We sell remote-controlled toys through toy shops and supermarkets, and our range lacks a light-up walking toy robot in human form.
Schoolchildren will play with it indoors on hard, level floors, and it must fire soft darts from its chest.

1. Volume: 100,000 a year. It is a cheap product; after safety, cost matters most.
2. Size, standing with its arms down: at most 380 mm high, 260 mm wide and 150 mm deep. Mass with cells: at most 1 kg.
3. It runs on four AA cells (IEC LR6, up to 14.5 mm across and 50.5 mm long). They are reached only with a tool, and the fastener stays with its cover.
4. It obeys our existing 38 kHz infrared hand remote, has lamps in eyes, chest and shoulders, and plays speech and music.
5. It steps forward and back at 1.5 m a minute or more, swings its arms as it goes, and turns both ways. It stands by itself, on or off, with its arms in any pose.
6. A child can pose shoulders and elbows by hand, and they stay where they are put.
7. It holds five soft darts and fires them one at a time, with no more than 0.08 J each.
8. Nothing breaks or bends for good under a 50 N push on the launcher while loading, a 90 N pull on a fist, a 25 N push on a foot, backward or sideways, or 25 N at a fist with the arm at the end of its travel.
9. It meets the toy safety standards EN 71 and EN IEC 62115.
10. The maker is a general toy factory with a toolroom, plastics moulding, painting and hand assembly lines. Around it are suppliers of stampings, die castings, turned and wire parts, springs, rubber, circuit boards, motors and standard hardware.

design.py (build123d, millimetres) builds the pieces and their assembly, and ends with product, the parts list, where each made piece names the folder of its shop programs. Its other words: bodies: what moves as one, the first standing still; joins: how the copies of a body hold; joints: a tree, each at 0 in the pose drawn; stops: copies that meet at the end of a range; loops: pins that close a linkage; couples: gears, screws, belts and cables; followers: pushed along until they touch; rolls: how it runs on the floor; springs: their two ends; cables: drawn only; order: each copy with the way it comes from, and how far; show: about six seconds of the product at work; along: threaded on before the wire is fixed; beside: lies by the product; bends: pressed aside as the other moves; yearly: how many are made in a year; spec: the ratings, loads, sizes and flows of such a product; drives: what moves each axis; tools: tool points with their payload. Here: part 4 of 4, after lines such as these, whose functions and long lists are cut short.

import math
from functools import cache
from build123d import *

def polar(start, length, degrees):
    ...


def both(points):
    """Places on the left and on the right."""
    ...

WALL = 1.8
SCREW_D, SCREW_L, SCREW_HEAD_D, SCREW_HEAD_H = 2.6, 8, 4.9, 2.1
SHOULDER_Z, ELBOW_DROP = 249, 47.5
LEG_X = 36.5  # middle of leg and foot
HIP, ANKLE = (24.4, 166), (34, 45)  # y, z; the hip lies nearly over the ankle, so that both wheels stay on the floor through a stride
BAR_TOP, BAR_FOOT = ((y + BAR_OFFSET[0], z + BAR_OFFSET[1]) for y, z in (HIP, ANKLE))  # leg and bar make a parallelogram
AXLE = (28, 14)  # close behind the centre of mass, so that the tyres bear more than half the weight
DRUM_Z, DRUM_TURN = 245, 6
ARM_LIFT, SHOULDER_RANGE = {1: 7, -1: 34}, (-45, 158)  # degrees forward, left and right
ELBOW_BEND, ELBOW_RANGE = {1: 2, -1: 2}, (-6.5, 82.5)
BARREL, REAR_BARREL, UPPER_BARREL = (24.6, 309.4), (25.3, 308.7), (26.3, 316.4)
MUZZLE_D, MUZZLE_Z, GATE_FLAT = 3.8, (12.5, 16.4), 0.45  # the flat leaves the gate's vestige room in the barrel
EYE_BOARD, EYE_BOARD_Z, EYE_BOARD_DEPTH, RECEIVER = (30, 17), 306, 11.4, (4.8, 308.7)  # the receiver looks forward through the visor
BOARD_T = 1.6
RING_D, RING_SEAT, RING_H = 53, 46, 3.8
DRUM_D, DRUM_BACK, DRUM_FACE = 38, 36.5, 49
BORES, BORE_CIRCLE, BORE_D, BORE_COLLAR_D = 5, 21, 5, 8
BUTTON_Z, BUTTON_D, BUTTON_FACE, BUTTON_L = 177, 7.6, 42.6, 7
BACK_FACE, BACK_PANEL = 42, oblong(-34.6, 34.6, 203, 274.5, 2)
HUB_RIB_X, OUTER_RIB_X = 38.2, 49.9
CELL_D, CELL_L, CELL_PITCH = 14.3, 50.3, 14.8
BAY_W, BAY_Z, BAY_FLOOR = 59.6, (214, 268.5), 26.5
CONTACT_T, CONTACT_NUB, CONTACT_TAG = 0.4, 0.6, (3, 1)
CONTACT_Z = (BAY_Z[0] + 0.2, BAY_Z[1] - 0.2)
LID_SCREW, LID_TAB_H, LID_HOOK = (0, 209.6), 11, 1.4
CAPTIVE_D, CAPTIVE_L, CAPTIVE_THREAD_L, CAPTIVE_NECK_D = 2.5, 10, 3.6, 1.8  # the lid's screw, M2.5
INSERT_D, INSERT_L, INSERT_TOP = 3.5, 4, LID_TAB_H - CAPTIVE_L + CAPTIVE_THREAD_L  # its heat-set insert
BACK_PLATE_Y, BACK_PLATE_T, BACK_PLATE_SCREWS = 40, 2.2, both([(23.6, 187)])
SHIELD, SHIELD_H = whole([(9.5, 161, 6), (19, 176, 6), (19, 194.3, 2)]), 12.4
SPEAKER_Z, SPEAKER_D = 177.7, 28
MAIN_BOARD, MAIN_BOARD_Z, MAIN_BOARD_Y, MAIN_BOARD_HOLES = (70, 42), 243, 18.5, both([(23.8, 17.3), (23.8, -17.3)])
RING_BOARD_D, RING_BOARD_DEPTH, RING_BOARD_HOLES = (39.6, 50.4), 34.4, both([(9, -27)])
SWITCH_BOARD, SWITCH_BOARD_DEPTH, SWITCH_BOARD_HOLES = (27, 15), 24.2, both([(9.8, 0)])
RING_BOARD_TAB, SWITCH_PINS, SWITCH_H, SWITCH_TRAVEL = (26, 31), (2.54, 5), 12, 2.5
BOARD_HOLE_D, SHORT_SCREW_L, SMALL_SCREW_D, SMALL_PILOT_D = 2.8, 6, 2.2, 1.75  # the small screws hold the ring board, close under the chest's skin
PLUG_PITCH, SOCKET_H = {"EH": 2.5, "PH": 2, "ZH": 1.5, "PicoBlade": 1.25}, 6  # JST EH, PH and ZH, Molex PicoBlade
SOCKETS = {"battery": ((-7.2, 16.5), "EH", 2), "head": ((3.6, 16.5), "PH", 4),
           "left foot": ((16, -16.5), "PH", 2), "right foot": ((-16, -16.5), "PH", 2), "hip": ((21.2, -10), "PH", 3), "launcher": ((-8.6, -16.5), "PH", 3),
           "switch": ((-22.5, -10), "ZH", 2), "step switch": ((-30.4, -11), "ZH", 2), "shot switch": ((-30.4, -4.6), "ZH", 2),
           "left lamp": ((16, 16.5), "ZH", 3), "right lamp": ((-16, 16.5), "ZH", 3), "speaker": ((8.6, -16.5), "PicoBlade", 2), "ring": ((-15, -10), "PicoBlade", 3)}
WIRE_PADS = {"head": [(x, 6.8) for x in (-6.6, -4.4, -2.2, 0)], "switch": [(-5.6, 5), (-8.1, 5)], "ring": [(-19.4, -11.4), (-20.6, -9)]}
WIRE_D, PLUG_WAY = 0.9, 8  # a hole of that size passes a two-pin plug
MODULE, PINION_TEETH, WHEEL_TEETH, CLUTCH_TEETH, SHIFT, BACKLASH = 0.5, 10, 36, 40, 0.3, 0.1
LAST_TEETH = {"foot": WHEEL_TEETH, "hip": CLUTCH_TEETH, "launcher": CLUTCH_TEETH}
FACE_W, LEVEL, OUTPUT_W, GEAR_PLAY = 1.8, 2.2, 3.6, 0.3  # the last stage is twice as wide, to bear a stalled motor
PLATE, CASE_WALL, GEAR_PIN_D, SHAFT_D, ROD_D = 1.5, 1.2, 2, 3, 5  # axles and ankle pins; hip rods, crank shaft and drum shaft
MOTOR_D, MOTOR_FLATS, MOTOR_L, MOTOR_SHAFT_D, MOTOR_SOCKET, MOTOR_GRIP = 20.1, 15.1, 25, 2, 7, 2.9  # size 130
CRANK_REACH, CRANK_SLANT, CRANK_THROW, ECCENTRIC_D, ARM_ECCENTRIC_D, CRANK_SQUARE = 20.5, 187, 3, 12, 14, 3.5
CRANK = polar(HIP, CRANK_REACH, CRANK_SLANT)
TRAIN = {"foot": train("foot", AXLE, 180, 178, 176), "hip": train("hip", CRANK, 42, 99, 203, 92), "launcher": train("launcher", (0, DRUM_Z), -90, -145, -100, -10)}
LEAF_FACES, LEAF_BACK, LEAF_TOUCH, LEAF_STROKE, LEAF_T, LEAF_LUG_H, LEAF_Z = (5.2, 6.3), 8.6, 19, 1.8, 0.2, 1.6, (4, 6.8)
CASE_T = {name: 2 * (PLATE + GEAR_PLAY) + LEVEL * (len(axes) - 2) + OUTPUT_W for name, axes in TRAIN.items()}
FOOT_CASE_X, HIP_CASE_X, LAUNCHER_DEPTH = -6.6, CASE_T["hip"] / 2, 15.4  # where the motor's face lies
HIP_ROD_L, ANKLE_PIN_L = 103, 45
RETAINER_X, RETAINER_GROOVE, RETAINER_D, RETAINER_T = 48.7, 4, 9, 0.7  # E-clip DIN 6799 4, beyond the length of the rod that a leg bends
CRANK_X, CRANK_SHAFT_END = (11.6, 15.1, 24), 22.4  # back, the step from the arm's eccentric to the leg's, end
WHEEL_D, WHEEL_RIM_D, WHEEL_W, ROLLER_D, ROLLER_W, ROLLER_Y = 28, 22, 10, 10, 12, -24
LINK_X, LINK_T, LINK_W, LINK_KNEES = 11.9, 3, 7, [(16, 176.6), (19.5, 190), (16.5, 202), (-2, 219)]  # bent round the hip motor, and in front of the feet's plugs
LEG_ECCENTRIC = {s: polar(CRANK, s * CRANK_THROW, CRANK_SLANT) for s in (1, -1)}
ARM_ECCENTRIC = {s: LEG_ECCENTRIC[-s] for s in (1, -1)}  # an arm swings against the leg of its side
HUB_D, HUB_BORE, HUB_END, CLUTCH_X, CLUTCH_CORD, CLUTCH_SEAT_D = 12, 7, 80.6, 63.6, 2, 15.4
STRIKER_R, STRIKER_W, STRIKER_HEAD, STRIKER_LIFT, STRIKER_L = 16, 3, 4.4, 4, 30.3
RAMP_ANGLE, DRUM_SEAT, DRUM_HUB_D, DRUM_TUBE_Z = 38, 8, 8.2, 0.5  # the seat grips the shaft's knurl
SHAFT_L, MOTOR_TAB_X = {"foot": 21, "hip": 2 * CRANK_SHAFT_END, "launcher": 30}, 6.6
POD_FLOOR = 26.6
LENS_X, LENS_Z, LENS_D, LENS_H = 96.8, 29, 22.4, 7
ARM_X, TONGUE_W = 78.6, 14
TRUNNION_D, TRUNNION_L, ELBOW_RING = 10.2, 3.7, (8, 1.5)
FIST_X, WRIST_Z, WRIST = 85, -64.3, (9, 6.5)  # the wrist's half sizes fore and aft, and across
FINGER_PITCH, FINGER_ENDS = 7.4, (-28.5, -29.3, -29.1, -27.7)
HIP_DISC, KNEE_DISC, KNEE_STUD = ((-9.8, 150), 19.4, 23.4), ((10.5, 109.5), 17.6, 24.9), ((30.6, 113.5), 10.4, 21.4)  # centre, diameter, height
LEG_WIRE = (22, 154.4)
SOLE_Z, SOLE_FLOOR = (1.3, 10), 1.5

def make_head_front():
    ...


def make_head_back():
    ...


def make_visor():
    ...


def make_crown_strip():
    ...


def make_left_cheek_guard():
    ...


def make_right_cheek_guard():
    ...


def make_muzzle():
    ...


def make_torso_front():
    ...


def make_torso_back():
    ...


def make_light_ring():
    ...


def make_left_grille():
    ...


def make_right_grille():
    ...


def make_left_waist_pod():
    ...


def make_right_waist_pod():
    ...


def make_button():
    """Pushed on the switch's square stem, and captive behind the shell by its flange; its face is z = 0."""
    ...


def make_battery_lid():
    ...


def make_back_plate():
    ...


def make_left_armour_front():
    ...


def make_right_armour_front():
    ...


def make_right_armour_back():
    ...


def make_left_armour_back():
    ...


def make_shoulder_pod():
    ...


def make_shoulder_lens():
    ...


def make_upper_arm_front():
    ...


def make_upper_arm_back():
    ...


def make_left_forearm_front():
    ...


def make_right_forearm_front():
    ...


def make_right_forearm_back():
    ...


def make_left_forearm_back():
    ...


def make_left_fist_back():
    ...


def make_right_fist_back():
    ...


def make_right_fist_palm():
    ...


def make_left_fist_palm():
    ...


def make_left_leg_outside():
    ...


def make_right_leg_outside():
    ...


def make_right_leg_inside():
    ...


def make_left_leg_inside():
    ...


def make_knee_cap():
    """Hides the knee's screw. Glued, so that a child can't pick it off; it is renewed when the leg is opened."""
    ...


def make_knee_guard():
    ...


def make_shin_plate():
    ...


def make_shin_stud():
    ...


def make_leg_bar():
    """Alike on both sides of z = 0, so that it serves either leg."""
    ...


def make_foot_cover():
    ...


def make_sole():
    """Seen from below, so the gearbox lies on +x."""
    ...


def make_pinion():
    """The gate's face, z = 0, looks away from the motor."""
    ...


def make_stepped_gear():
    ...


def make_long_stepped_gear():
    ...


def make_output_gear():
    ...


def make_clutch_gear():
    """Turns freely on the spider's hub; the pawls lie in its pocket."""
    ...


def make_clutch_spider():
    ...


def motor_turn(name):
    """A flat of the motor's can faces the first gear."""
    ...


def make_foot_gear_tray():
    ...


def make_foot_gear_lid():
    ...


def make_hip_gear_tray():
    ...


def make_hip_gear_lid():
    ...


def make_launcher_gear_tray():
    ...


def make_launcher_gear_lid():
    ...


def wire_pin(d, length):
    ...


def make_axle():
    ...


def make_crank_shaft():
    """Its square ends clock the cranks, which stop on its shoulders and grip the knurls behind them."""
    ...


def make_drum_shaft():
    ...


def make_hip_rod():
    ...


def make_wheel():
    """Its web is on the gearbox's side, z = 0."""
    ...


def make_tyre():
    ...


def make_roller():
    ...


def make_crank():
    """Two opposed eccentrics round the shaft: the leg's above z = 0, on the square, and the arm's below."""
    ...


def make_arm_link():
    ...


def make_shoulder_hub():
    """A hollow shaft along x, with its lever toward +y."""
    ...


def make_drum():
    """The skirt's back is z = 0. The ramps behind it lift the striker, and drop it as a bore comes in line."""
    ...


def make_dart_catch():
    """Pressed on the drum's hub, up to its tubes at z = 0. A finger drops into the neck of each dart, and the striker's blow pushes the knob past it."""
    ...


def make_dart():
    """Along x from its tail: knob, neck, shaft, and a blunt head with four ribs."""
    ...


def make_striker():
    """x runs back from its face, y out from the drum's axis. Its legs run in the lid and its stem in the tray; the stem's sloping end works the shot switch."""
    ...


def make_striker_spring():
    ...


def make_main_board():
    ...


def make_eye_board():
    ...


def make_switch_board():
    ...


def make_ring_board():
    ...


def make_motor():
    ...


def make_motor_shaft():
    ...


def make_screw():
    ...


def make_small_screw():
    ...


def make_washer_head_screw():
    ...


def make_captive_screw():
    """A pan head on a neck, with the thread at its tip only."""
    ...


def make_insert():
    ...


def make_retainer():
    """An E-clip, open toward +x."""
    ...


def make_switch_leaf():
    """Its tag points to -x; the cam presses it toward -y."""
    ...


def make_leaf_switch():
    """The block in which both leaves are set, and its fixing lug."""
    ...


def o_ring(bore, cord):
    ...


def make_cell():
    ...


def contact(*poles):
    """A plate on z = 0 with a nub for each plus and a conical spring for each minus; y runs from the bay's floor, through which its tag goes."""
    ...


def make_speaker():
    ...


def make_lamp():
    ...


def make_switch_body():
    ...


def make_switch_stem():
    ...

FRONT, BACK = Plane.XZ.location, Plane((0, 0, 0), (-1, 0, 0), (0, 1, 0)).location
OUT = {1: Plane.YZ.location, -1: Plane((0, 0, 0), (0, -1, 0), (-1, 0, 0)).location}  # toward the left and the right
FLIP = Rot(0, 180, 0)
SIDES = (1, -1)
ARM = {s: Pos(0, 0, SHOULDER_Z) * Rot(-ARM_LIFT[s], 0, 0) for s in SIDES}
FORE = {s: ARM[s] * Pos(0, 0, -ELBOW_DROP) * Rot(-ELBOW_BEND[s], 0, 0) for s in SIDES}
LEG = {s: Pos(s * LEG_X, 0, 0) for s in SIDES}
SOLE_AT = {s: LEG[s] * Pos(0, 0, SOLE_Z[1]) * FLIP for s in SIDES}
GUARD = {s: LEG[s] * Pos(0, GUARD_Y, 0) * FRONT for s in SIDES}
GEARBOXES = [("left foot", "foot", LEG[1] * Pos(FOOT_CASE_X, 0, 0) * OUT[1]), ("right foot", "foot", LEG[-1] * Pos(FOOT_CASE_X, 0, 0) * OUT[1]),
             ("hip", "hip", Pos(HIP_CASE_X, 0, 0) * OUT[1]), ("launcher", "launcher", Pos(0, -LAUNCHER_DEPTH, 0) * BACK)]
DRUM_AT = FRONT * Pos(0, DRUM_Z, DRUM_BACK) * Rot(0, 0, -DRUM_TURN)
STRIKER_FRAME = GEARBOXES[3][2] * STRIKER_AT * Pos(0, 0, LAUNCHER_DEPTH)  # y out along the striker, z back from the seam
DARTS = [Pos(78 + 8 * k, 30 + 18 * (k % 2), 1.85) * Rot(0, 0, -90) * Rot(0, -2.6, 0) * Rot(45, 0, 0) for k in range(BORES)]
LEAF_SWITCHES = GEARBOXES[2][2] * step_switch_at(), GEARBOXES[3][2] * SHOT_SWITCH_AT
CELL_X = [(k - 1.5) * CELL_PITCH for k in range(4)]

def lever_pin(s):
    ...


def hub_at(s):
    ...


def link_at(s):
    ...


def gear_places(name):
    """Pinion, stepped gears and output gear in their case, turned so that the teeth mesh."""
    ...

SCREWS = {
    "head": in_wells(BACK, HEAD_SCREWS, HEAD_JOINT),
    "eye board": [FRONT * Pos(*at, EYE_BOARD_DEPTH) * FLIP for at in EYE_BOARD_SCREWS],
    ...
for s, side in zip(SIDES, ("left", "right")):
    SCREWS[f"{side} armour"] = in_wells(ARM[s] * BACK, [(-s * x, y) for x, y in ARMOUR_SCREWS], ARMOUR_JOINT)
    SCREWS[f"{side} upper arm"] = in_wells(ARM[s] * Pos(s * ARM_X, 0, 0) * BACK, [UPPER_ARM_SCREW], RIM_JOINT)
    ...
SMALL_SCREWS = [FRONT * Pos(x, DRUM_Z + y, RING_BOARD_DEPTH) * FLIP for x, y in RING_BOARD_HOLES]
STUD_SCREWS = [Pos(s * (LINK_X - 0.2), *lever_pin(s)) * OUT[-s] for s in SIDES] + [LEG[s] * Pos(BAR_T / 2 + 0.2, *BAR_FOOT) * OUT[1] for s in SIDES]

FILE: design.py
if __name__ == "__main__":
    muzzle, pod, lens, lamp, upper_front, upper_back = make_muzzle(), make_shoulder_pod(), make_shoulder_lens(), make_lamp(), make_upper_arm_front(), make_upper_arm_back()
    cap, guard, shin_plate, shin_stud, bar, cover, sole = make_knee_cap(), make_knee_guard(), make_shin_plate(), make_shin_stud(), make_leg_bar(), make_foot_cover(), make_sole()
    foot_tray, foot_lid, axle, wheel, tyre, roller = make_foot_gear_tray(), make_foot_gear_lid(), make_axle(), make_wheel(), make_tyre(), make_roller()
    motor, motor_shaft, pinion, stepped, long_stepped, output = make_motor(), make_motor_shaft(), make_pinion(), make_stepped_gear(), make_long_stepped_gear(), make_output_gear()
    rod, retainer, crank, link, hub, cell = make_hip_rod(), make_retainer(), make_crank(), make_arm_link(), make_shoulder_hub(), make_cell()
    clutch_gear, spider, leaf_switch, leaf, dart = make_clutch_gear(), make_clutch_spider(), make_leaf_switch(), make_switch_leaf(), make_dart()
    screw, small_screw, washer_screw = make_screw(), make_small_screw(), make_washer_head_screw()
    short_pin, long_pin, roller_pin, ankle_pin = wire_pin(GEAR_PIN_D, 12), wire_pin(GEAR_PIN_D, 14), wire_pin(GEAR_PIN_D, 20), wire_pin(SHAFT_D, ANKLE_PIN_L)
    clutch_ring, elbow_ring, bridge = o_ring(HUB_D, CLUTCH_CORD), o_ring(*ELBOW_RING), contact("-", "+")
    feet, hip_box, launcher = [place for *_, place in GEARBOXES[:2]], GEARBOXES[2][2], GEARBOXES[3][2]
    switch = FRONT * Pos(0, BUTTON_Z, SWITCH_BOARD_DEPTH + BOARD_T)
    assembly = Compound(children=[
        BACK * make_torso_back(),  # Torso back-1
        FRONT * make_torso_front(),  # Torso front-1
        FRONT * make_head_front(),  # Head front-1
        BACK * make_head_back(),  # Head back-1
        FRONT * make_visor(),  # Visor-1
        BACK * make_crown_strip(),  # Crown strip-1

        FRONT * make_left_cheek_guard(),  # Left cheek guard-1
        FRONT * make_right_cheek_guard(),  # Right cheek guard-1
        *[FRONT * Pos(*at, MUZZLE_Z[1] - 1) * Rot(0, 0, -40) * muzzle for at in both([BARREL])],  # Muzzle
        FRONT * Pos(0, EYE_BOARD_Z, EYE_BOARD_DEPTH) * make_eye_board(),  # Eye board-1
        FRONT * Pos(0, DRUM_Z, RING_SEAT) * make_light_ring(),  # Light ring-1
        FRONT * Pos(0, DRUM_Z, RING_BOARD_DEPTH) * make_ring_board(),  # Ring board-1
        FRONT * make_left_grille(),  # Left grille-1
        FRONT * make_right_grille(),  # Right grille-1
        FRONT * make_left_waist_pod(),  # Left waist pod-1
        FRONT * make_right_waist_pod(),  # Right waist pod-1
        FRONT * Pos(0, BUTTON_Z, SWITCH_BOARD_DEPTH) * make_switch_board(),  # Switch board-1
        switch * make_switch_body(),  # Power switch-1
        switch * make_switch_stem(),  # Switch stem-1
        FRONT * Pos(0, BUTTON_Z, BUTTON_FACE) * make_button(),  # Button-1
        Pos(0, MAIN_BOARD_Y, MAIN_BOARD_Z) * FRONT * make_main_board(),  # Main board-1
        Pos(0, BACK_PLATE_Y, 0) * BACK * make_back_plate(),  # Back plate-1
        Pos(0, BACK_PLATE_Y + SHIELD_H - WALL - 1, SPEAKER_Z) * BACK * make_speaker(),  # Speaker-1
        Pos(0, BACK_FACE, 0) * BACK * make_battery_lid(),  # Battery lid-1
        BACK * Pos(*LID_SCREW, BACK_FACE + INSERT_TOP) * make_insert(),  # Lid insert-1
        BACK * Pos(*LID_SCREW, BACK_FACE + LID_TAB_H) * make_captive_screw(),  # Lid screw-1
        *[Pos(x, BAY_FLOOR, CONTACT_Z[0]) * bridge for x in (-CELL_PITCH, CELL_PITCH)],  # Lower bridge contact
        Pos(0, BAY_FLOOR, CONTACT_Z[1]) * FLIP * contact("+", "-"),  # Upper bridge contact-1
        Pos(CELL_X[0], BAY_FLOOR, CONTACT_Z[1]) * FLIP * contact("+"),  # Plus contact-1
        Pos(CELL_X[3], BAY_FLOOR, CONTACT_Z[1]) * FLIP * contact("-"),  # Minus contact-1
        *[Pos(x, BAY_FLOOR + CELL_D / 2, CONTACT_Z[1 - k % 2]) * Rot(0, 180 * (k % 2), 0) * Pos(0, 0, -CONTACT_T - CONTACT_NUB - CELL_L) * cell for k, x in enumerate(CELL_X)],  # Cell
        *[place * foot_tray for place in feet],  # Foot gear tray
        *[place * foot_lid for place in feet],  # Foot gear lid
        hip_box * make_hip_gear_tray(),  # Hip gear tray-1
        hip_box * make_hip_gear_lid(),  # Hip gear lid-1
        launcher * make_launcher_gear_tray(),  # Launcher gear tray-1
        launcher * make_launcher_gear_lid(),  # Launcher gear lid-1
        *[place * Pos(*TRAIN[name][0]) * Rot(0, 0, motor_turn(name)) * FLIP * motor for _, name, place in GEARBOXES],  # Motor
        *[place * Pos(*TRAIN[name][0], 2.5) * FLIP * motor_shaft for _, name, place in GEARBOXES],  # Motor shaft
        *[place * gear_places(name)[0] * Pos(0, 0, -2 * FACE_W) * Rot(180, 0, 0) * pinion for _, name, place in GEARBOXES],  # Pinion
        *[place * at * stepped for _, name, place in GEARBOXES for at in gear_places(name)[1:-2]],  # Stepped gear
        *[place * gear_places(name)[-2] * long_stepped for _, name, place in GEARBOXES],  # Long stepped gear
        *[place * gear_places(name)[-1] * output for _, name, place in GEARBOXES[:2]],  # Output gear
        *[place * gear_places(name)[-1] * clutch_gear for _, name, place in GEARBOXES[2:]],  # Clutch gear
        *[place * gear_places(name)[-1] * spider for _, name, place in GEARBOXES[2:]],  # Clutch spider
        *[place * leaf_switch for place in LEAF_SWITCHES],  # Leaf switch
        *[place * Pos(0, -y) * leaf for place in LEAF_SWITCHES for y in LEAF_FACES],  # Switch leaf
        *[place * Pos(*at, -CASE_T["foot"] / 2 - 6) * short_pin for place in feet for at in TRAIN["foot"][1:-1]],  # Short gear pin
        *[place * Pos(*at, -CASE_T[name] / 2 - 7) * long_pin for _, name, place in GEARBOXES[2:] for at in TRAIN[name][1:-1]],  # Long gear pin
        *[place * Pos(*AXLE, -CASE_T["foot"] - 0.8) * axle for place in feet],  # Axle
        Pos(-SHAFT_L["hip"] / 2, *CRANK) * Rot(CRANK_SLANT, 0, 0) * OUT[1] * make_crank_shaft(),  # Crank shaft-1
        FRONT * Pos(0, DRUM_Z, DRUM_FACE - 3.6 - SHAFT_L["launcher"]) * make_drum_shaft(),  # Drum shaft-1
        DRUM_AT * make_drum(),  # Drum-1
        DRUM_AT * Pos(0, 0, DRUM_TUBE_Z) * make_dart_catch(),  # Dart catch-1
        *[place * dart for place in DARTS],  # Dart
        STRIKER_FRAME * Pos(-STRIKER_W / 2, 0, -DRUM_BACK) * Rot(0, -90, 0) * make_striker(),  # Striker-1
        STRIKER_FRAME * Pos(0, STRIKER_R, STRIKER_HEAD - DRUM_BACK) * make_striker_spring(),  # Striker spring-1
        *[Pos(0, *CRANK) * Rot(CRANK_SLANT, 0, 0) * Pos(s * CRANK_X[1], 0, 0) * OUT[s] * crank for s in SIDES],  # Crank
        *[link_at(s) * link for s in SIDES],  # Arm link
        *[hub_at(s) * hub for s in SIDES],  # Shoulder hub
        *[Pos(-HIP_ROD_L / 2, *at) * OUT[1] * rod for at in (HIP, BAR_TOP)],  # Hip rod
        *[Pos(s * RETAINER_X, *BAR_TOP) * OUT[s] * Rot(0, 0, 90 + 90 * s) * retainer for s in SIDES],  # Retainer
        ARM[1] * FRONT * make_left_armour_front(),  # Left armour front-1
        ARM[1] * BACK * make_left_armour_back(),  # Left armour back-1
        ARM[-1] * FRONT * make_right_armour_front(),  # Right armour front-1
        ARM[-1] * BACK * make_right_armour_back(),  # Right armour back-1
        *[ARM[s] * Pos(s * CLUTCH_X, 0, 0) * OUT[s] * clutch_ring for s in SIDES],  # Clutch ring
        *[ARM[s] * Pos(0, 0, POD_FLOOR) * Rot(0, 0, -90 * s) * pod for s in SIDES],  # Shoulder pod
        *[ARM[s] * Pos(s * LENS_X, 0, 0) * OUT[s] * lens for s in SIDES],  # Shoulder lens
        *[ARM[s] * Pos(s * (LENS_X - 3.6), 0, LENS_Z) * OUT[s] * lamp for s in SIDES],  # Shoulder lamp
        *[ARM[s] * Pos(s * ARM_X, 0, 0) * FRONT * upper_front for s in SIDES],  # Upper arm front
        *[ARM[s] * Pos(s * ARM_X, 0, 0) * BACK * upper_back for s in SIDES],  # Upper arm back
        *[FORE[s] * Pos(s * ARM_X + t * (TONGUE_W / 2 + 1.2), 0, 0) * OUT[1] * elbow_ring for s in SIDES for t in SIDES],  # Elbow ring
        FORE[1] * FRONT * make_left_forearm_front(),  # Left forearm front-1
        FORE[1] * BACK * make_left_forearm_back(),  # Left forearm back-1
        FORE[-1] * FRONT * make_right_forearm_front(),  # Right forearm front-1
        FORE[-1] * BACK * make_right_forearm_back(),  # Right forearm back-1
        FORE[1] * Pos(FIST_X, 0, WRIST_Z) * OUT[1] * make_left_fist_back(),  # Left fist back-1
        FORE[1] * Pos(FIST_X, 0, WRIST_Z) * OUT[-1] * make_left_fist_palm(),  # Left fist palm-1
        FORE[-1] * Pos(-FIST_X, 0, WRIST_Z) * OUT[-1] * make_right_fist_back(),  # Right fist back-1
        FORE[-1] * Pos(-FIST_X, 0, WRIST_Z) * OUT[1] * make_right_fist_palm(),  # Right fist palm-1
        LEG[1] * OUT[1] * make_left_leg_outside(),  # Left leg outside-1
        LEG[1] * OUT[-1] * make_left_leg_inside(),  # Left leg inside-1
        LEG[-1] * OUT[-1] * make_right_leg_outside(),  # Right leg outside-1
        LEG[-1] * OUT[1] * make_right_leg_inside(),  # Right leg inside-1
        *[Pos(s * (LEG_X + KNEE_DISC[2] - 1), *KNEE_DISC[0]) * OUT[s] * cap for s in SIDES],  # Knee cap
        *[GUARD[s] * guard for s in SIDES],  # Knee guard
        *[GUARD[s] * shin_plate for s in SIDES],  # Shin plate
        *[GUARD[s] * shin_stud for s in SIDES],  # Shin stud
        *[LEG[s] * OUT[1] * bar for s in SIDES],  # Leg bar
        *[LEG[s] * Pos(-ANKLE_PIN_L / 2, *ANKLE) * OUT[1] * ankle_pin for s in SIDES],  # Ankle pin
        *[LEG[s] * Pos(0, 0, SOLE_Z[1]) * cover for s in SIDES],  # Foot cover
        *[SOLE_AT[s] * sole for s in SIDES],  # Sole
        *[LEG[s] * Pos(-WHEEL_W / 2, *AXLE) * OUT[1] * wheel for s in SIDES],  # Wheel
        *[LEG[s] * Pos(1 - WHEEL_W / 2, *AXLE) * OUT[1] * tyre for s in SIDES],  # Tyre
        *[LEG[s] * Pos(0, ROLLER_Y, ROLLER_D / 2) * OUT[1] * roller for s in SIDES],  # Roller
        *[LEG[s] * Pos(-10, ROLLER_Y, ROLLER_D / 2) * OUT[1] * roller_pin for s in SIDES],  # Roller pin
        *[place * screw for places in SCREWS.values() for place in places],  # Screw
        *[place * small_screw for place in SMALL_SCREWS],  # Small screw
        *[place * washer_screw for place in STUD_SCREWS],  # Washer head screw
    ])


# ======== The product

RED, BLACK, SMOKE, WHITE = "#d8101c plastic", "#141216 plastic", "#8a1a0a tinted plastic", "white plastic"  # the tinted windows let the lamps' light and the infrared through
MADE = {
    ("ABS", RED): ["Torso back", "Torso front", "Head front", "Head back", "Button", "Back plate", "Battery lid", "Drum", "Shoulder pod", "Left forearm front", "Left forearm back", "Right forearm front",
                   "Right forearm back", "Left leg outside", "Left leg inside", "Right leg outside", "Right leg inside", "Knee cap", "Shin plate", "Shin stud", "Sole"],
    ("ABS", BLACK): ["Left cheek guard", "Right cheek guard", "Muzzle", "Left waist pod", "Right waist pod", "Left armour front", "Left armour back", "Right armour front", "Right armour back",
                     "Upper arm front", "Upper arm back", "Left fist back", "Left fist palm", "Right fist back", "Right fist palm", "Knee guard", "Foot cover"],
    ("acetal (POM)", BLACK): ["Foot gear tray", "Foot gear lid", "Hip gear tray", "Hip gear lid", "Launcher gear tray", "Launcher gear lid", "Leg bar", "Striker", "Dart catch"],
    ("ABS", "silver paint"): ["Left grille", "Right grille"],
    ("PC", SMOKE): ["Visor", "Crown strip", "Light ring", "Shoulder lens"],
    ("acetal (POM)", WHITE): ["Pinion", "Stepped gear", "Long stepped gear", "Output gear", "Clutch gear", "Clutch spider", "Wheel", "Roller", "Crank", "Arm link", "Shoulder hub"],
    ("TPE", "black rubber"): ["Tyre", "Dart"],
    ("cold-heading steel C10C", "zinc steel"): ["Axle", "Crank shaft", "Drum shaft", "Hip rod"],
    ("spring steel", "steel"): ["Striker spring"],
    ("FR4", "green"): ["Main board", "Switch board"],
    ("FR4", "red"): ["Eye board", "Ring board"],
}
MOTOR, SWITCH = "DC motor size 130 with knurled shaft and 100 nF suppressor, 6 V, 9100 rpm idle, 1 mN m at 4500 rpm", "latching push switch 7 x 7 for boards, 30 V 0.1 A"
LEAF_SWITCH = "leaf switch, normally open, 12 V 0.1 A"
CONTACT = {"material": "spring steel", "finish": "nickel", "flexible": True}
BOUGHT = {
    "Motor": {"bought": MOTOR, "material": "steel", "finish": "zinc steel", "grams": 16.7},
    "Motor shaft": {"bought": MOTOR, "material": "steel", "finish": "steel", "grams": 0.3},
    "Power switch": {"bought": SWITCH, "material": "PA6", "finish": "black plastic", "grams": 0.6},
    "Switch stem": {"bought": SWITCH, "material": "PA6", "finish": WHITE, "grams": 0.1},
    "Speaker": {"bought": "mylar speaker 28 x 5, 8 ohm 0.5 W", "material": "steel", "finish": "zinc steel", "grams": 5},
    "Lower bridge contact": {"bought": "contact plate, conical spring 7 long and nub, 14.8 pitch, with tag", "grams": 1.3, **CONTACT},
    "Upper bridge contact": {"bought": "contact plate, nub and conical spring 7 long, 14.8 pitch, with tag", "grams": 1.3, **CONTACT},
    "Plus contact": {"bought": "contact plate with nub and solder tag", "grams": 0.4, **CONTACT},
    "Minus contact": {"bought": "contact plate with conical spring 7 long and solder tag", "grams": 0.7, **CONTACT},
    "Cell": {"bought": "CELL AA"},
    "Shoulder lamp": {"bought": "LED 5", "finish": "clear amber"},
    "Short gear pin": {"bought": "ISO2338 2x12"},
    "Long gear pin": {"bought": "ISO2338 2x14"},
    "Roller pin": {"bought": "ISO2338 2x20"},
    "Ankle pin": {"bought": "ISO2338 3x45"},
    "Retainer": {"bought": "DIN6799 4"},
    "Leaf switch": {"bought": LEAF_SWITCH, "material": "PA6", "finish": "black plastic", "grams": 0.35},
    "Switch leaf": {"bought": LEAF_SWITCH, "material": "phosphor bronze", "finish": "brass", "flexible": True, "grams": 0.14},
    "Lid insert": {"bought": "INSERT M2.5x4"},
    "Lid screw": {"bought": "captive pan head screw M2.5 x 10, neck 1.8", "material": "steel", "finish": "zinc steel", "grams": 0.5,
                  "threads": [{"male": True, "d": CAPTIVE_D, "pitch": 0.45, "from": [0, 0, CAPTIVE_THREAD_L - CAPTIVE_L], "to": [0, 0, -CAPTIVE_L]}]},
    "Clutch ring": {"bought": "ORING 12x2"},
    "Elbow ring": {"bought": "ORING 8x1.5"},
    "Screw": {"bought": "TAPPING 2.6x8"},
    "Small screw": {"bought": "TAPPING 2.2x6"},
    "Washer head screw": {"bought": "washer head tapping screw 2.6 x 6", "material": "steel", "finish": "zinc steel", "grams": 0.5,
                          "threads": [{"male": True, "d": SCREW_D, "pitch": -1.17, "from": [0, 0, 0], "to": [0, 0, -SHORT_SCREW_L]}]},
}
X, Y, Z = Vector(1, 0, 0), Vector(0, 1, 0), Vector(0, 0, 1)


def spot(place, x=0, y=0, z=0):
    return list((place * Pos(x, y, z)).position)


def way(place, direction=Z):
    return (place * Pos(direction)).position - place.position


def numbered(name, first, count):
    return [f"{name}-{k}" for k in range(first, first + count)]


def leaf_switch_parts(n):
    return [f"Leaf switch-{n}", *numbered("Switch leaf", 2 * n - 1, 2)]


def screws(what):
    return numbered("Screw", 1 + sum(len(SCREWS[k]) for k in list(SCREWS)[:list(SCREWS).index(what)]), len(SCREWS[what]))


def put(copies, direction=None, travel=30):
    step = {"put": [copies] if isinstance(copies, str) else copies}
    return step if direction is None else {**step, "from": list(direction), "travel": travel}


def screw_up(what, travel=60):
    return put(screws(what), way(SCREWS[what][0]), travel)


def group(name, *steps):
    return {"group": name, "steps": list(steps)}


def hinge(name, on, at, axis=X, moves=None, **more):
    return {"name": name, "type": "hinge", "on": on, "moves": moves or name, "at": list(at), "axis": list(axis), **more}


bodies, joins, joints, couples, loops, stops, order = {"torso": []}, [], [], [], [], [], []

# ---- Gearboxes: each stage is 10 to 36 teeth, but the last of hips and drum 10 to 40. That gear and its spider turn as one until the clutch slips
for n, ((box, name, place), (frame, output, shaft)) in enumerate(zip(GEARBOXES, (("left foot", "left wheel", "Axle-1"), ("right foot", "right wheel", "Axle-2"),
                                                                                  ("torso", "crank", "Crank shaft-1"), ("torso", "drum", "Drum shaft-1"))), 1):
    axes, up, foot_box = TRAIN[name], way(place), name == "foot"
    gears = numbered("Stepped gear", n if foot_box else 2 * n - 3, len(axes) - 3) + [f"Long stepped gear-{n}"]
    pins = numbered("Short gear pin", 2 * n - 1, 2) if foot_box else numbered("Long gear pin", 3 * n - 8, 3)
    tray, lid = (f"{name.capitalize()} gear {half}-{n if foot_box else 1}" for half in ("tray", "lid"))
    stages = [f"{box} rotor", *(f"{box} gear {k + 1}" for k in range(len(gears))), output]
    toothed = [f"Pinion-{n}", *gears, f"Output gear-{n}" if foot_box else f"Clutch gear-{n - 2}"]
    driven = toothed[-1] if foot_box else f"Clutch spider-{n - 2}"
    bodies.setdefault(frame, []).extend([tray, lid, f"Motor-{n}", *pins, *screws(f"{box} gearbox")])
    bodies.update({stage: [copy] for stage, copy in zip(stages, toothed)})
    bodies[stages[0]].append(f"Motor shaft-{n}")
    bodies[output] += [shaft] if foot_box else [shaft, driven]
    joins += [[f"Motor-{n}", tray, "press"], [f"Pinion-{n}", f"Motor shaft-{n}", "press"], [driven, shaft, "press"]]  # the gears grip knurls; the motor is only snug in its socket, and a rib behind it holds it
    joints += [hinge(stage, frame, spot(place, *at), up) for stage, at in zip(stages, axes)]
    couples += [{"follows": stages[k], "drive": stages[k + 1], "ratio": -(LAST_TEETH[name] if stages[k + 1] == output else WHEEL_TEETH) / PINION_TEETH, "between": toothed[k:k + 2]}
                for k in reversed(range(len(axes) - 1))]
    order += [group(f"{box} output", put(shaft), put(driven, -up, 35), *[put(toothed[-1], up, 35)] * (not foot_box)),
              group(f"{box} gearbox", put(tray), put([f"Motor-{n}", f"Motor shaft-{n}"], up), put(toothed[0], -up), put(pins, -up), *[put(gear, -up) for gear in gears],
                    put(f"@{box} output", -up, 40), put(lid, -up), *[put(leaf_switch_parts(1), -up)] * (name == "hip"), screw_up(f"{box} gearbox", 30))]
bodies["crank"] += ["Crank-1", "Crank-2"]
bodies["drum"] += ["Drum-1", "Dart catch-1"]
bodies.update({"striker": ["Striker-1"], "button": ["Button-1", "Switch stem-1"]})
joints += [{"name": "striker", "type": "slide", "on": "torso", "moves": "striker", "at": spot(STRIKER_FRAME, 0, STRIKER_R, -DRUM_BACK), "axis": list(Y), "range": [0, STRIKER_LIFT]},
           {"name": "button", "type": "slide", "on": "torso", "moves": "button", "at": [0, -BUTTON_FACE, BUTTON_Z], "axis": list(Y), "range": [0, SWITCH_TRAVEL], "holds_by": ["Switch stem-1", "Power switch-1"]}]

# ---- Limbs. Each leg and its bar keep the foot level; one eccentric of a crank swings the leg, the other, through a link, the arm
limb_groups, limb_steps = [], {"legs": [], "arms": []}
for n, (s, side) in enumerate(zip(SIDES, ("left", "right")), 1):
    own, out, behind, palm = side.capitalize(), X * s, way(ARM[s], Y), -X * s
    hub, link, bar, leg, foot, upper, fore = (f"{side} {limb}" for limb in ("hub", "link", "bar", "leg", "foot", "upper arm", "forearm"))
    armour_front, armour_back, fore_front, fore_back, fist_back, fist_palm, outside, inside = (
        f"{own} {piece}-1" for piece in ("armour front", "armour back", "forearm front", "forearm back", "fist back", "fist palm", "leg outside", "leg inside"))
    rings, retainer = numbered("Elbow ring", 2 * n - 1, 2), f"Retainer-{n}"
    bodies[leg] = [outside, inside, *[f"{piece}-{n}" for piece in ("Knee cap", "Knee guard", "Shin plate", "Shin stud")], *screws(leg)]
    bodies[foot] += [*[f"{piece}-{n}" for piece in ("Foot cover", "Sole", "Ankle pin", "Roller pin")], f"Washer head screw-{n + 2}", *screws(f"{side} sole")]
    bodies[f"{side} wheel"] += [f"Wheel-{n}", f"Tyre-{n}"]
    bodies.update({f"{side} roller": [f"Roller-{n}"], bar: [f"Leg bar-{n}"], link: [f"Arm link-{n}"], hub: [f"Shoulder hub-{n}", f"Clutch ring-{n}", f"Washer head screw-{n}"]})
    bodies[upper] = [armour_front, armour_back, *[f"{piece}-{n}" for piece in ("Shoulder pod", "Shoulder lens", "Shoulder lamp", "Upper arm front", "Upper arm back")], *screws(f"{side} armour"), *screws(upper)]
    bodies[fore] = [fore_front, fore_back, fist_back, fist_palm, *rings, *screws(fore), *screws(f"{side} fist")]
    joins += [[f"Wheel-{n}", f"Axle-{n}", "press"], [f"Tyre-{n}", f"Wheel-{n}", "press"], [f"Crank-{n}", "Crank shaft-1", "press"], [f"Shoulder lamp-{n}", f"Shoulder lens-{n}", "glue"],
              [f"Knee cap-{n}", outside, "glue"], [f"Knee guard-{n}", outside, "glue"], [f"Shin plate-{n}", f"Knee guard-{n}", "glue"],
              [f"Shin stud-{n}", f"Knee guard-{n}", "glue"], [f"Shoulder pod-{n}", armour_front, "glue"], [f"Shoulder lens-{n}", f"Shoulder pod-{n}", "glue"],
              [f"Muzzle-{n}", "Head front-1", "glue"], [f"{own} cheek guard-1", "Head front-1", "glue"], [f"{own} grille-1", "Torso front-1", "glue"]]
    shoulder_range, elbow_range = [lift - ARM_LIFT[s] for lift in SHOULDER_RANGE], [bend - ELBOW_BEND[s] for bend in ELBOW_RANGE]
    joints += [hinge(f"{side} hip", "torso", (s * LEG_X, *HIP), -X, leg), hinge(f"{side} ankle", leg, (s * LEG_X, *ANKLE), -X, foot), hinge(bar, "torso", (s * LEG_X, *BAR_TOP), -X),
               hinge(f"{side} roller", foot, (s * LEG_X, ROLLER_Y, ROLLER_D / 2)), hinge(link, "crank", (s * LINK_X, *ARM_ECCENTRIC[s])), hinge(f"{side} arm swing", "torso", (s * HUB_RIB_X, 0, SHOULDER_Z), -X, hub),
               hinge(f"{side} shoulder", hub, (s * CLUTCH_X, 0, SHOULDER_Z), -X, upper, range=shoulder_range, holds_by=[f"Clutch ring-{n}", armour_front]),
               hinge(f"{side} elbow", upper, spot(FORE[s], s * ARM_X), -X, fore, range=elbow_range, holds_by=[rings[0], f"Upper arm front-{n}"])]
    loops += [{"between": [leg, "crank"], "type": "slot", "at": [s * (CRANK_X[2] - 2), *LEG_ECCENTRIC[s]], "axis": list(X), "along": [0, *polar((0, 0), 1, CRANK_SLANT)]},
              {"between": [bar, foot], "at": [s * LEG_X, *BAR_FOOT], "axis": list(X)}, {"between": [link, hub], "at": [s * LINK_X, *lever_pin(s)], "axis": list(X)}]
    stops += [{"joint": f"{side} shoulder", "at": at, "between": [armour_back, "Torso front-1"]} for at in shoulder_range]
    stops += [{"joint": f"{side} elbow", "at": at, "between": [half, f"Upper arm {which}-{n}"]} for at, half, which in zip(elbow_range, (fore_back, fore_front), ("back", "front"))]
    limb_groups += [
        group(f"{side} wheel", put(f"Wheel-{n}"), put(f"Tyre-{n}", X)),
        group(f"{side} drive", put(f"@{foot} gearbox"), put(f"@{side} wheel", X, 40), put(f"Leg bar-{n}", X, 40), put(f"Washer head screw-{n + 2}", X, 40)),
        group(f"{side} roller", put(f"Roller-{n}"), put(f"Roller pin-{n}", X)),
        group(foot, put(f"Sole-{n}"), put(f"@{side} drive", Z), put(f"@{side} roller", Z), {"put": [f"Foot cover-{n}"], "path": [[0, 0, 30], [0, -22, 122]]},
              screw_up(f"{side} sole", 30), put(f"Ankle pin-{n}", X, 60)),
        group(hub, put(f"Shoulder hub-{n}"), put(f"Clutch ring-{n}", out), put(f"Arm link-{n}", -out), put(f"Washer head screw-{n}", -out), put(armour_back, behind, 40)),
        group(f"{side} guard", put(f"Knee guard-{n}"), put([f"Shin plate-{n}", f"Shin stud-{n}"], -Y)),
        group(f"{side} fist", put(fist_back), put(fist_palm, palm), screw_up(f"{side} fist", 30)),
        group(fore, put(fore_front), put(f"@{side} fist", way(FORE[s], Y), 40), put(fore_back, way(FORE[s], Y)), screw_up(fore, 30),
              *[{"put": [ring], "path": [[t * 4, 0, 0], list(way(FORE[s]) * 30)]} for ring, t in zip(rings, SIDES)]),
        group(upper, put(f"Upper arm front-{n}"), put(f"@{fore}", behind, 45), put(f"Upper arm back-{n}", behind, 40), screw_up(upper, 30)),
        group(f"{side} arm", put(armour_front), put(f"@{upper}", behind, 50)),
        group(f"{side} lamp", put(f"Shoulder lens-{n}"), put(f"Shoulder lamp-{n}", -out))]
    limb_steps["legs"] += [put(inside, out, 60), put(f"@{foot}", out, 70), put(retainer, Y, 20), put(outside, out, 50), screw_up(leg, 40),
                           put(f"Knee cap-{n}", out), put(f"@{side} guard", -Y, 60)]
    limb_steps["arms"] += [put(f"@{side} arm", -behind, 80), screw_up(f"{side} armour"), put(f"@{side} lamp", out), put(f"Shoulder pod-{n}", way(ARM[s]), 60)]

contacts = ["Lower bridge contact-1", "Lower bridge contact-2", "Upper bridge contact-1", "Plus contact-1", "Minus contact-1"]
joins += [["Visor-1", "Head front-1", "glue"], ["Crown strip-1", "Head back-1", "glue"], ["Light ring-1", "Torso front-1", "glue"], ["Speaker-1", "Back plate-1", "glue"],
          ["Power switch-1", "Switch board-1", "solder"], ["Button-1", "Switch stem-1", "press"], ["Drum-1", "Drum shaft-1", "press"], ["Dart catch-1", "Drum-1", "press"],
          ["Lid insert-1", "Torso back-1", "press"], *[[copy, "Torso back-1", "press"] for copy in contacts]]
order += limb_groups + [
    group("head", put("Head front-1"), put(["Visor-1", "Left cheek guard-1", "Right cheek guard-1", "Muzzle-1", "Muzzle-2"], -Y, 45), put("Eye board-1", Y), screw_up("eye board", 30),
          put("Head back-1", Y, 40), screw_up("head", 45), put("Crown strip-1", Y, 45)),
    group("hips", put("@hip gearbox"), put("@left hub", X, 40), put("@right hub", -X, 40), put("Crank-1", X), put("Crank-2", -X)),
    group("drum", put("Drum-1"), put("Dart catch-1", Y)),
    group("launcher", put("@launcher gearbox"), put(leaf_switch_parts(2), Y), screw_up("shot switch", 30), put("Striker spring-1", -Y, 40), put("Striker-1", -Y, 50), put("@drum", -Y)),
    group("switch", put("Switch board-1"), put(["Power switch-1", "Switch stem-1"], -Y), put("Button-1", -Y)),
    group("chest", put("Torso front-1"), put(["Light ring-1", "Left grille-1", "Right grille-1"], -Y), put("Ring board-1", Y, 50), put(numbered("Small screw", 1, 2), Y, 50),
          put("@launcher", Y, 60), screw_up("launcher ears"), put("@switch", Y, 50), screw_up("switch board")),
    group("speaker", put("Back plate-1"), put("Speaker-1", -Y)),
    put("Torso back-1"), put("Lid insert-1", Y), put(contacts, Y), put("Main board-1", -Y, 50), screw_up("main board", 50), put("@speaker", Y, 40), screw_up("back plate", 30), put("@hips", -Y, 80),
    # The legs go on while the torso is open: each foot's plug passes the hole in the leg's inner shell and goes to its socket. The shoulder lamps' leads are plugged, and their bare ends pushed out through the hubs
    put(["Hip rod-1", "Hip rod-2"], X, 115), *limb_steps["legs"], put("@head", -Y, 70),
    # The chest's four leads are over 100 long: they are plugged while it is 80 away, and their slack folds in beside and behind the launcher
    put("@chest", -Y, 80), screw_up("torso", 70), put(["Left waist pod-1", "Right waist pod-1"], -Y, 70), screw_up("waist pods"),
    # A shoulder lamp is soldered to its lead before the pod covers it
    *limb_steps["arms"], put(numbered("Cell", 1, 4), Y, 40), {"put": ["Battery lid-1"], "path": [[0, 0, -1.6], [0, 45, 0]]}, put("Lid screw-1", Y), put(numbered("Dart", 1, BORES), Z)]

def lead(socket, route, ends, spread, colours=("red", "black", "yellow", "white")):
    """Wires side by side from a socket of the main board, along a route of (body, point), each to its own last points."""
    ((x, z), series, _), wires, face = SOCKETS[socket], [], MAIN_BOARD_Y - BOARD_T
    for k, (end, colour) in enumerate(zip(ends, colours)):
        off = k - (len(ends) - 1) / 2
        points = [("torso", Vector(x + off * PLUG_PITCH[series], face - h, MAIN_BOARD_Z + z)) for h in (SOCKET_H / 2, SOCKET_H + 1)]
        points += [(body, Vector(p) + spread * (off * 1.3)) for body, p in route] + [(body, Vector(p)) for body, p in end]
        legs = [(b[1] - a[1]).normalized() for a, b in zip(points, points[1:])]
        wires.append({"d": WIRE_D, "finish": f"{colour} plastic", "through": [[body, list(p), list((a + b).normalized())] for (body, p), a, b in zip(points, legs[:1] + legs, legs + legs[-1:])]})
    return wires


def on(body, *points, place=Pos()):
    return [(body, spot(place, *p)) for p in points]


def fold(start, along, across, lanes):
    """A lead's slack, laid to and fro in lanes: each is as long as along, and across from the last."""
    points = []
    for k in range(lanes):
        ends = [Vector(start) + across * k + along * t for t in (0, 1)][::1 - 2 * (k % 2)]
        points += ends + [ends[1] + across / 2 + (ends[1] - ends[0]).normalized() * across.length / 2] * (k < lanes - 1)
    return on("torso", *points)


def switch_tags(place):
    return [on("torso", (-9.4, 1.8 - y, sum(LEAF_Z) / 2), (-6.8, -y - LEAF_T / 2, sum(LEAF_Z) / 2), place=place) for y in LEAF_FACES]


def motor_tab(k, t):
    _, name, place = GEARBOXES[k]
    return spot(place * Pos(*TRAIN[name][0]) * Rot(0, 0, motor_turn(name)), t * MOTOR_TAB_X, 0, MOTOR_L + 2.4)


def wiring():
    tag_y, tag_z = BAY_FLOOR - WALL - 2.4, CONTACT_Z[1] - CONTACT_TAG[1] / 2
    wires = lead("battery", on("torso", (-7.2, 6.5, 263), (-7.2, 9, 267.4)), [on("torso", (x * 0.7 - 3, 14, 268), (x, 19, tag_z), (x, tag_y, tag_z)) for x in (CELL_X[0], CELL_X[3])], X)
    wires += lead("head", on("torso", (3, 4, 262), (1, 0, 272), (0, 0, 288), (0, 0, 305)), [on("torso", (x, -3.4, EYE_BOARD_Z + y - 0.6), (x, -EYE_BOARD_DEPTH, EYE_BOARD_Z + y)) for x, y in WIRE_PADS["head"]], X)
    wires += lead("ring", on("torso", (-18, 5.4, 231), (-21.4, 3, 223)) + fold((-21.4, -4, 219), Y * -14, Z * 7.5, 3),
                  [on("torso", (x, -28, DRUM_Z + y), (x, -RING_BOARD_DEPTH, DRUM_Z + y)) for x, y in WIRE_PADS["ring"][::-1]], X)
    wires += lead("switch", fold((-25.4, 0, 231), Y * -15, Z * -7.5, 3) + on("torso", (-20.4, -21, 211), (-14.6, -19, 194)),
                  [on("torso", (x - 1, -20, BUTTON_Z + y + 1.4), (x, -SWITCH_BOARD_DEPTH, BUTTON_Z + y)) for x, y in WIRE_PADS["switch"][::-1]], X)
    wires += lead("shot switch", fold((-30.4, 2, 238.6), Y * -22, X * 7, 2) + on("torso", (-18.4, 6.6, 238.6), (-11, 4.6, 235), (-2, 1.4, 227.4), (5.6, -2.4, 227.8)), switch_tags(LEAF_SWITCHES[1]), Z)
    wires += lead("step switch", on("torso", (-30.4, 6, 228), (-28.6, 9, 220), (-22, 19, 212), (-15.4, 31.6, 203), (-7, 35.4, 184), (-9, 34.6, 158)), switch_tags(LEAF_SWITCHES[0]), X)
    wires += lead("speaker", on("torso", (9, 6.6, 224), (9.6, 10, 219), (6, 18, 210), (1, 29, 194), (0, 35, 186.6), (0, 41, 186)), [on("torso", (t * 2, 46.4, 186.6)) for t in (-1, 1)], X)
    wires += lead("launcher", fold((-8.4, 6.6, 230), Z * 14, X * 5.6, 4) + on("torso", (7.4, 11.6, 224.4)), [on("torso", (5.6, 13.4, 215), (3.6, 12.6, 209.4), motor_tab(3, -1)), on("torso", (3, 13.4, 220.6), motor_tab(3, 1))], Y)
    wires += lead("hip", on("torso", (24, 4.6, 229), (30, 3, 213)), [on("torso", (31.7, t * 3, 203), (33.6, t * 6, 196), motor_tab(2, -t)) for t in (-1, 1)], Y)
    for k, (s, side) in enumerate(zip(SIDES, ("left", "right"))):
        down = on("torso", (s * 17.6, 6.4, 223.4), (s * 18.6, 14, 218), (s * 18.6, 21, 210), (s * 13, 30, 198), (s * 11, 33.4, 172), (s * 11.4, 30, 159.4), (s * 15.4, 23.6, 155.4))
        down += on(f"{side} leg", (s * 22, *LEG_WIRE), (s * 28, 23, 151), (s * LEG_X + 10.5, 24, 128), (s * LEG_X + 12, 24, 52))
        down += on(f"{side} foot", (12, 21, 37), (15.6, 14, 27), place=LEG[s])
        wires += lead(f"{side} foot", down, [on(f"{side} foot", (s * LEG_X + 21.4, 4, z), motor_tab(k, t)) for t, z in ((1, 13), (-1, 22))], Y)
        across = on("torso", (s * 13, 5, 259), (s * 8, 1, 254), (s * 11, 0, SHOULDER_Z + 0.4), (s * 17, 0, SHOULDER_Z)) + on(f"{side} hub", (s * 64, 0, SHOULDER_Z))
        across += on(f"{side} upper arm", (s * 81, 0, 0), (s * 86.6, 0, 6), (s * 84.6, 0, 16), (s * 83, 0, 25), place=ARM[s])
        wires += lead(f"{side} lamp", across, [on(f"{side} upper arm", (s * 86, t, LENS_Z - 0.4), (s * (LENS_X - 7.6), t * 1.2, LENS_Z), place=ARM[s]) for t in (-1, 1)], Y)
    return wires


product = {
    "name": "Light-up walking toy robot",
    "yearly": 100000,
    "pieces": {**{name: {"folder": name.lower().replace(" ", "_"), "material": material, "finish": finish} for (material, finish), names in MADE.items() for name in names}, **BOUGHT},
    "bodies": bodies,
    "joins": joins,
    "joints": joints,
    "stops": stops,
    "loops": loops,
    "couples": couples,
    "followers": [{"joint": "striker", "between": ["Striker-1", "Drum-1"], "toward": -1}],
    "springs": [{"copy": "Striker spring-1", "from": ["torso", spot(STRIKER_FRAME, 0, STRIKER_R, -LAUNCHER_DEPTH - PLATE)], "to": ["striker", spot(STRIKER_FRAME, 0, STRIKER_R, STRIKER_HEAD - DRUM_BACK)]}],
    "bends": [[copy, cam] for n, cam in ((1, "Arm link-2"), (2, "Striker-1")) for copy in leaf_switch_parts(n)[1:]],
    "beside": numbered("Dart", 1, BORES),
    "rolls": {"along": [0, -1, 0], "wheels": [["left wheel", "Tyre-1"], ["right wheel", "Tyre-2"], ["left roller", "Roller-1"], ["right roller", "Roller-2"]]},
    # A motor gives 1 mN m at 4500 rpm and 2 at stall; a stage passes on 0.9. Feet, 46.7 to 1: 0.034 and 0.067 N m. Hips and drum, 186.6 to 1: 0.12 N m, and their clutches slip at 0.16, before the motor stalls.
    "drives": [{"joint": joint, "by": [f"Motor-{n}", f"Motor shaft-{n}"], "rated": rated, "peak": peak, "speed": speed}
               for n, (joint, rated, peak, speed) in enumerate((("left wheel", 0.03, 0.06, 570), ("right wheel", 0.03, 0.06, 570), ("crank", 0.12, 0.16, 225), ("drum", 0.12, 0.16, 180)), 1)],
    "tools": [{"on": f"{side} fist back-1", "at": spot(FORE[s], s * FIST_X, 0, WRIST_Z + FINGER_ENDS[1] / 2), "payload_kg": 0} for s, side in zip(SIDES, ("Left", "Right"))],
    # Rails: four AA cells give 6 V, 1.5 A at most, through a 1.5 A resettable fuse, a MOSFET that blocks reversed cells and one that the waist switch turns on (lead "switch"); a regulator makes 3.3 V, 60 mA, for the logic.
    # Foot motors: the two bridges of a DRV8833, leads "left foot" and "right foot", through pelvis, hip and shin. Hip and launcher motors: a MOSFET and a flywheel diode each, leads "hip" and "launcher".
    # Chest and shoulder lamps: one MOSFET, leads "ring", "left lamp" and "right lamp", the last two through the hollow hubs. Speaker: the controller's DAC and an LM386, 0.25 W, lead "speaker".
    # Leads "step switch" and "shot switch" go to pins of the controller. From the first it times the stride: only the wheel of the foot that swings forward runs, which makes 72 a turn of the crank,
    # and it parks with the feet side by side. With the second it counts the shots, and parks the drum clear of the striker.
    # Eye lamps and the infrared receiver: pins of the controller, lead "head", through the neck. All wires are 26 AWG, and no plug fits a socket of another pin-out.
    "cables": wiring(),
    "order": order,
    "show": [{"move": {"button": SWITCH_TRAVEL}, "light": True, "seconds": 0.4},
             {"move": {"crank": 720, "roll": 144}, "seconds": 3.2, "steady": True},
             {"move": {"left shoulder": 95, "right shoulder": 45, "left elbow": 60, "right elbow": 50}, "seconds": 1},
             {"move": {"drum": 216}, "seconds": 1.2, "steady": True},
             {"move": {"left shoulder": 0, "right shoulder": 0, "left elbow": 0, "right elbow": 0}, "seconds": 0.9}],
    "spec": {"grams": 855, "size": [230, None, 340], "volts": 6,
             "loads": [{"on": "Drum-1", "newtons": 50, "way": list(Y), "at": [0, -DRUM_FACE, DRUM_Z]},  # a child loads a dart, pulls a fist, pushes a foot back and aside, and forces an arm against its stop
                       {"on": "Left fist back-1", "newtons": 90, "way": list(way(FORE[1], -Z)), "at": spot(FORE[1], FIST_X, 0, WRIST_Z + FINGER_ENDS[1] / 2)},
                       *[{"on": "Sole-1", "newtons": 25, "way": list(push), "at": [LEG_X, AXLE[0], SOLE_Z[1]]} for push in (Y, X)],
                       {"joint": "left shoulder", "newtons": 25}]},
}
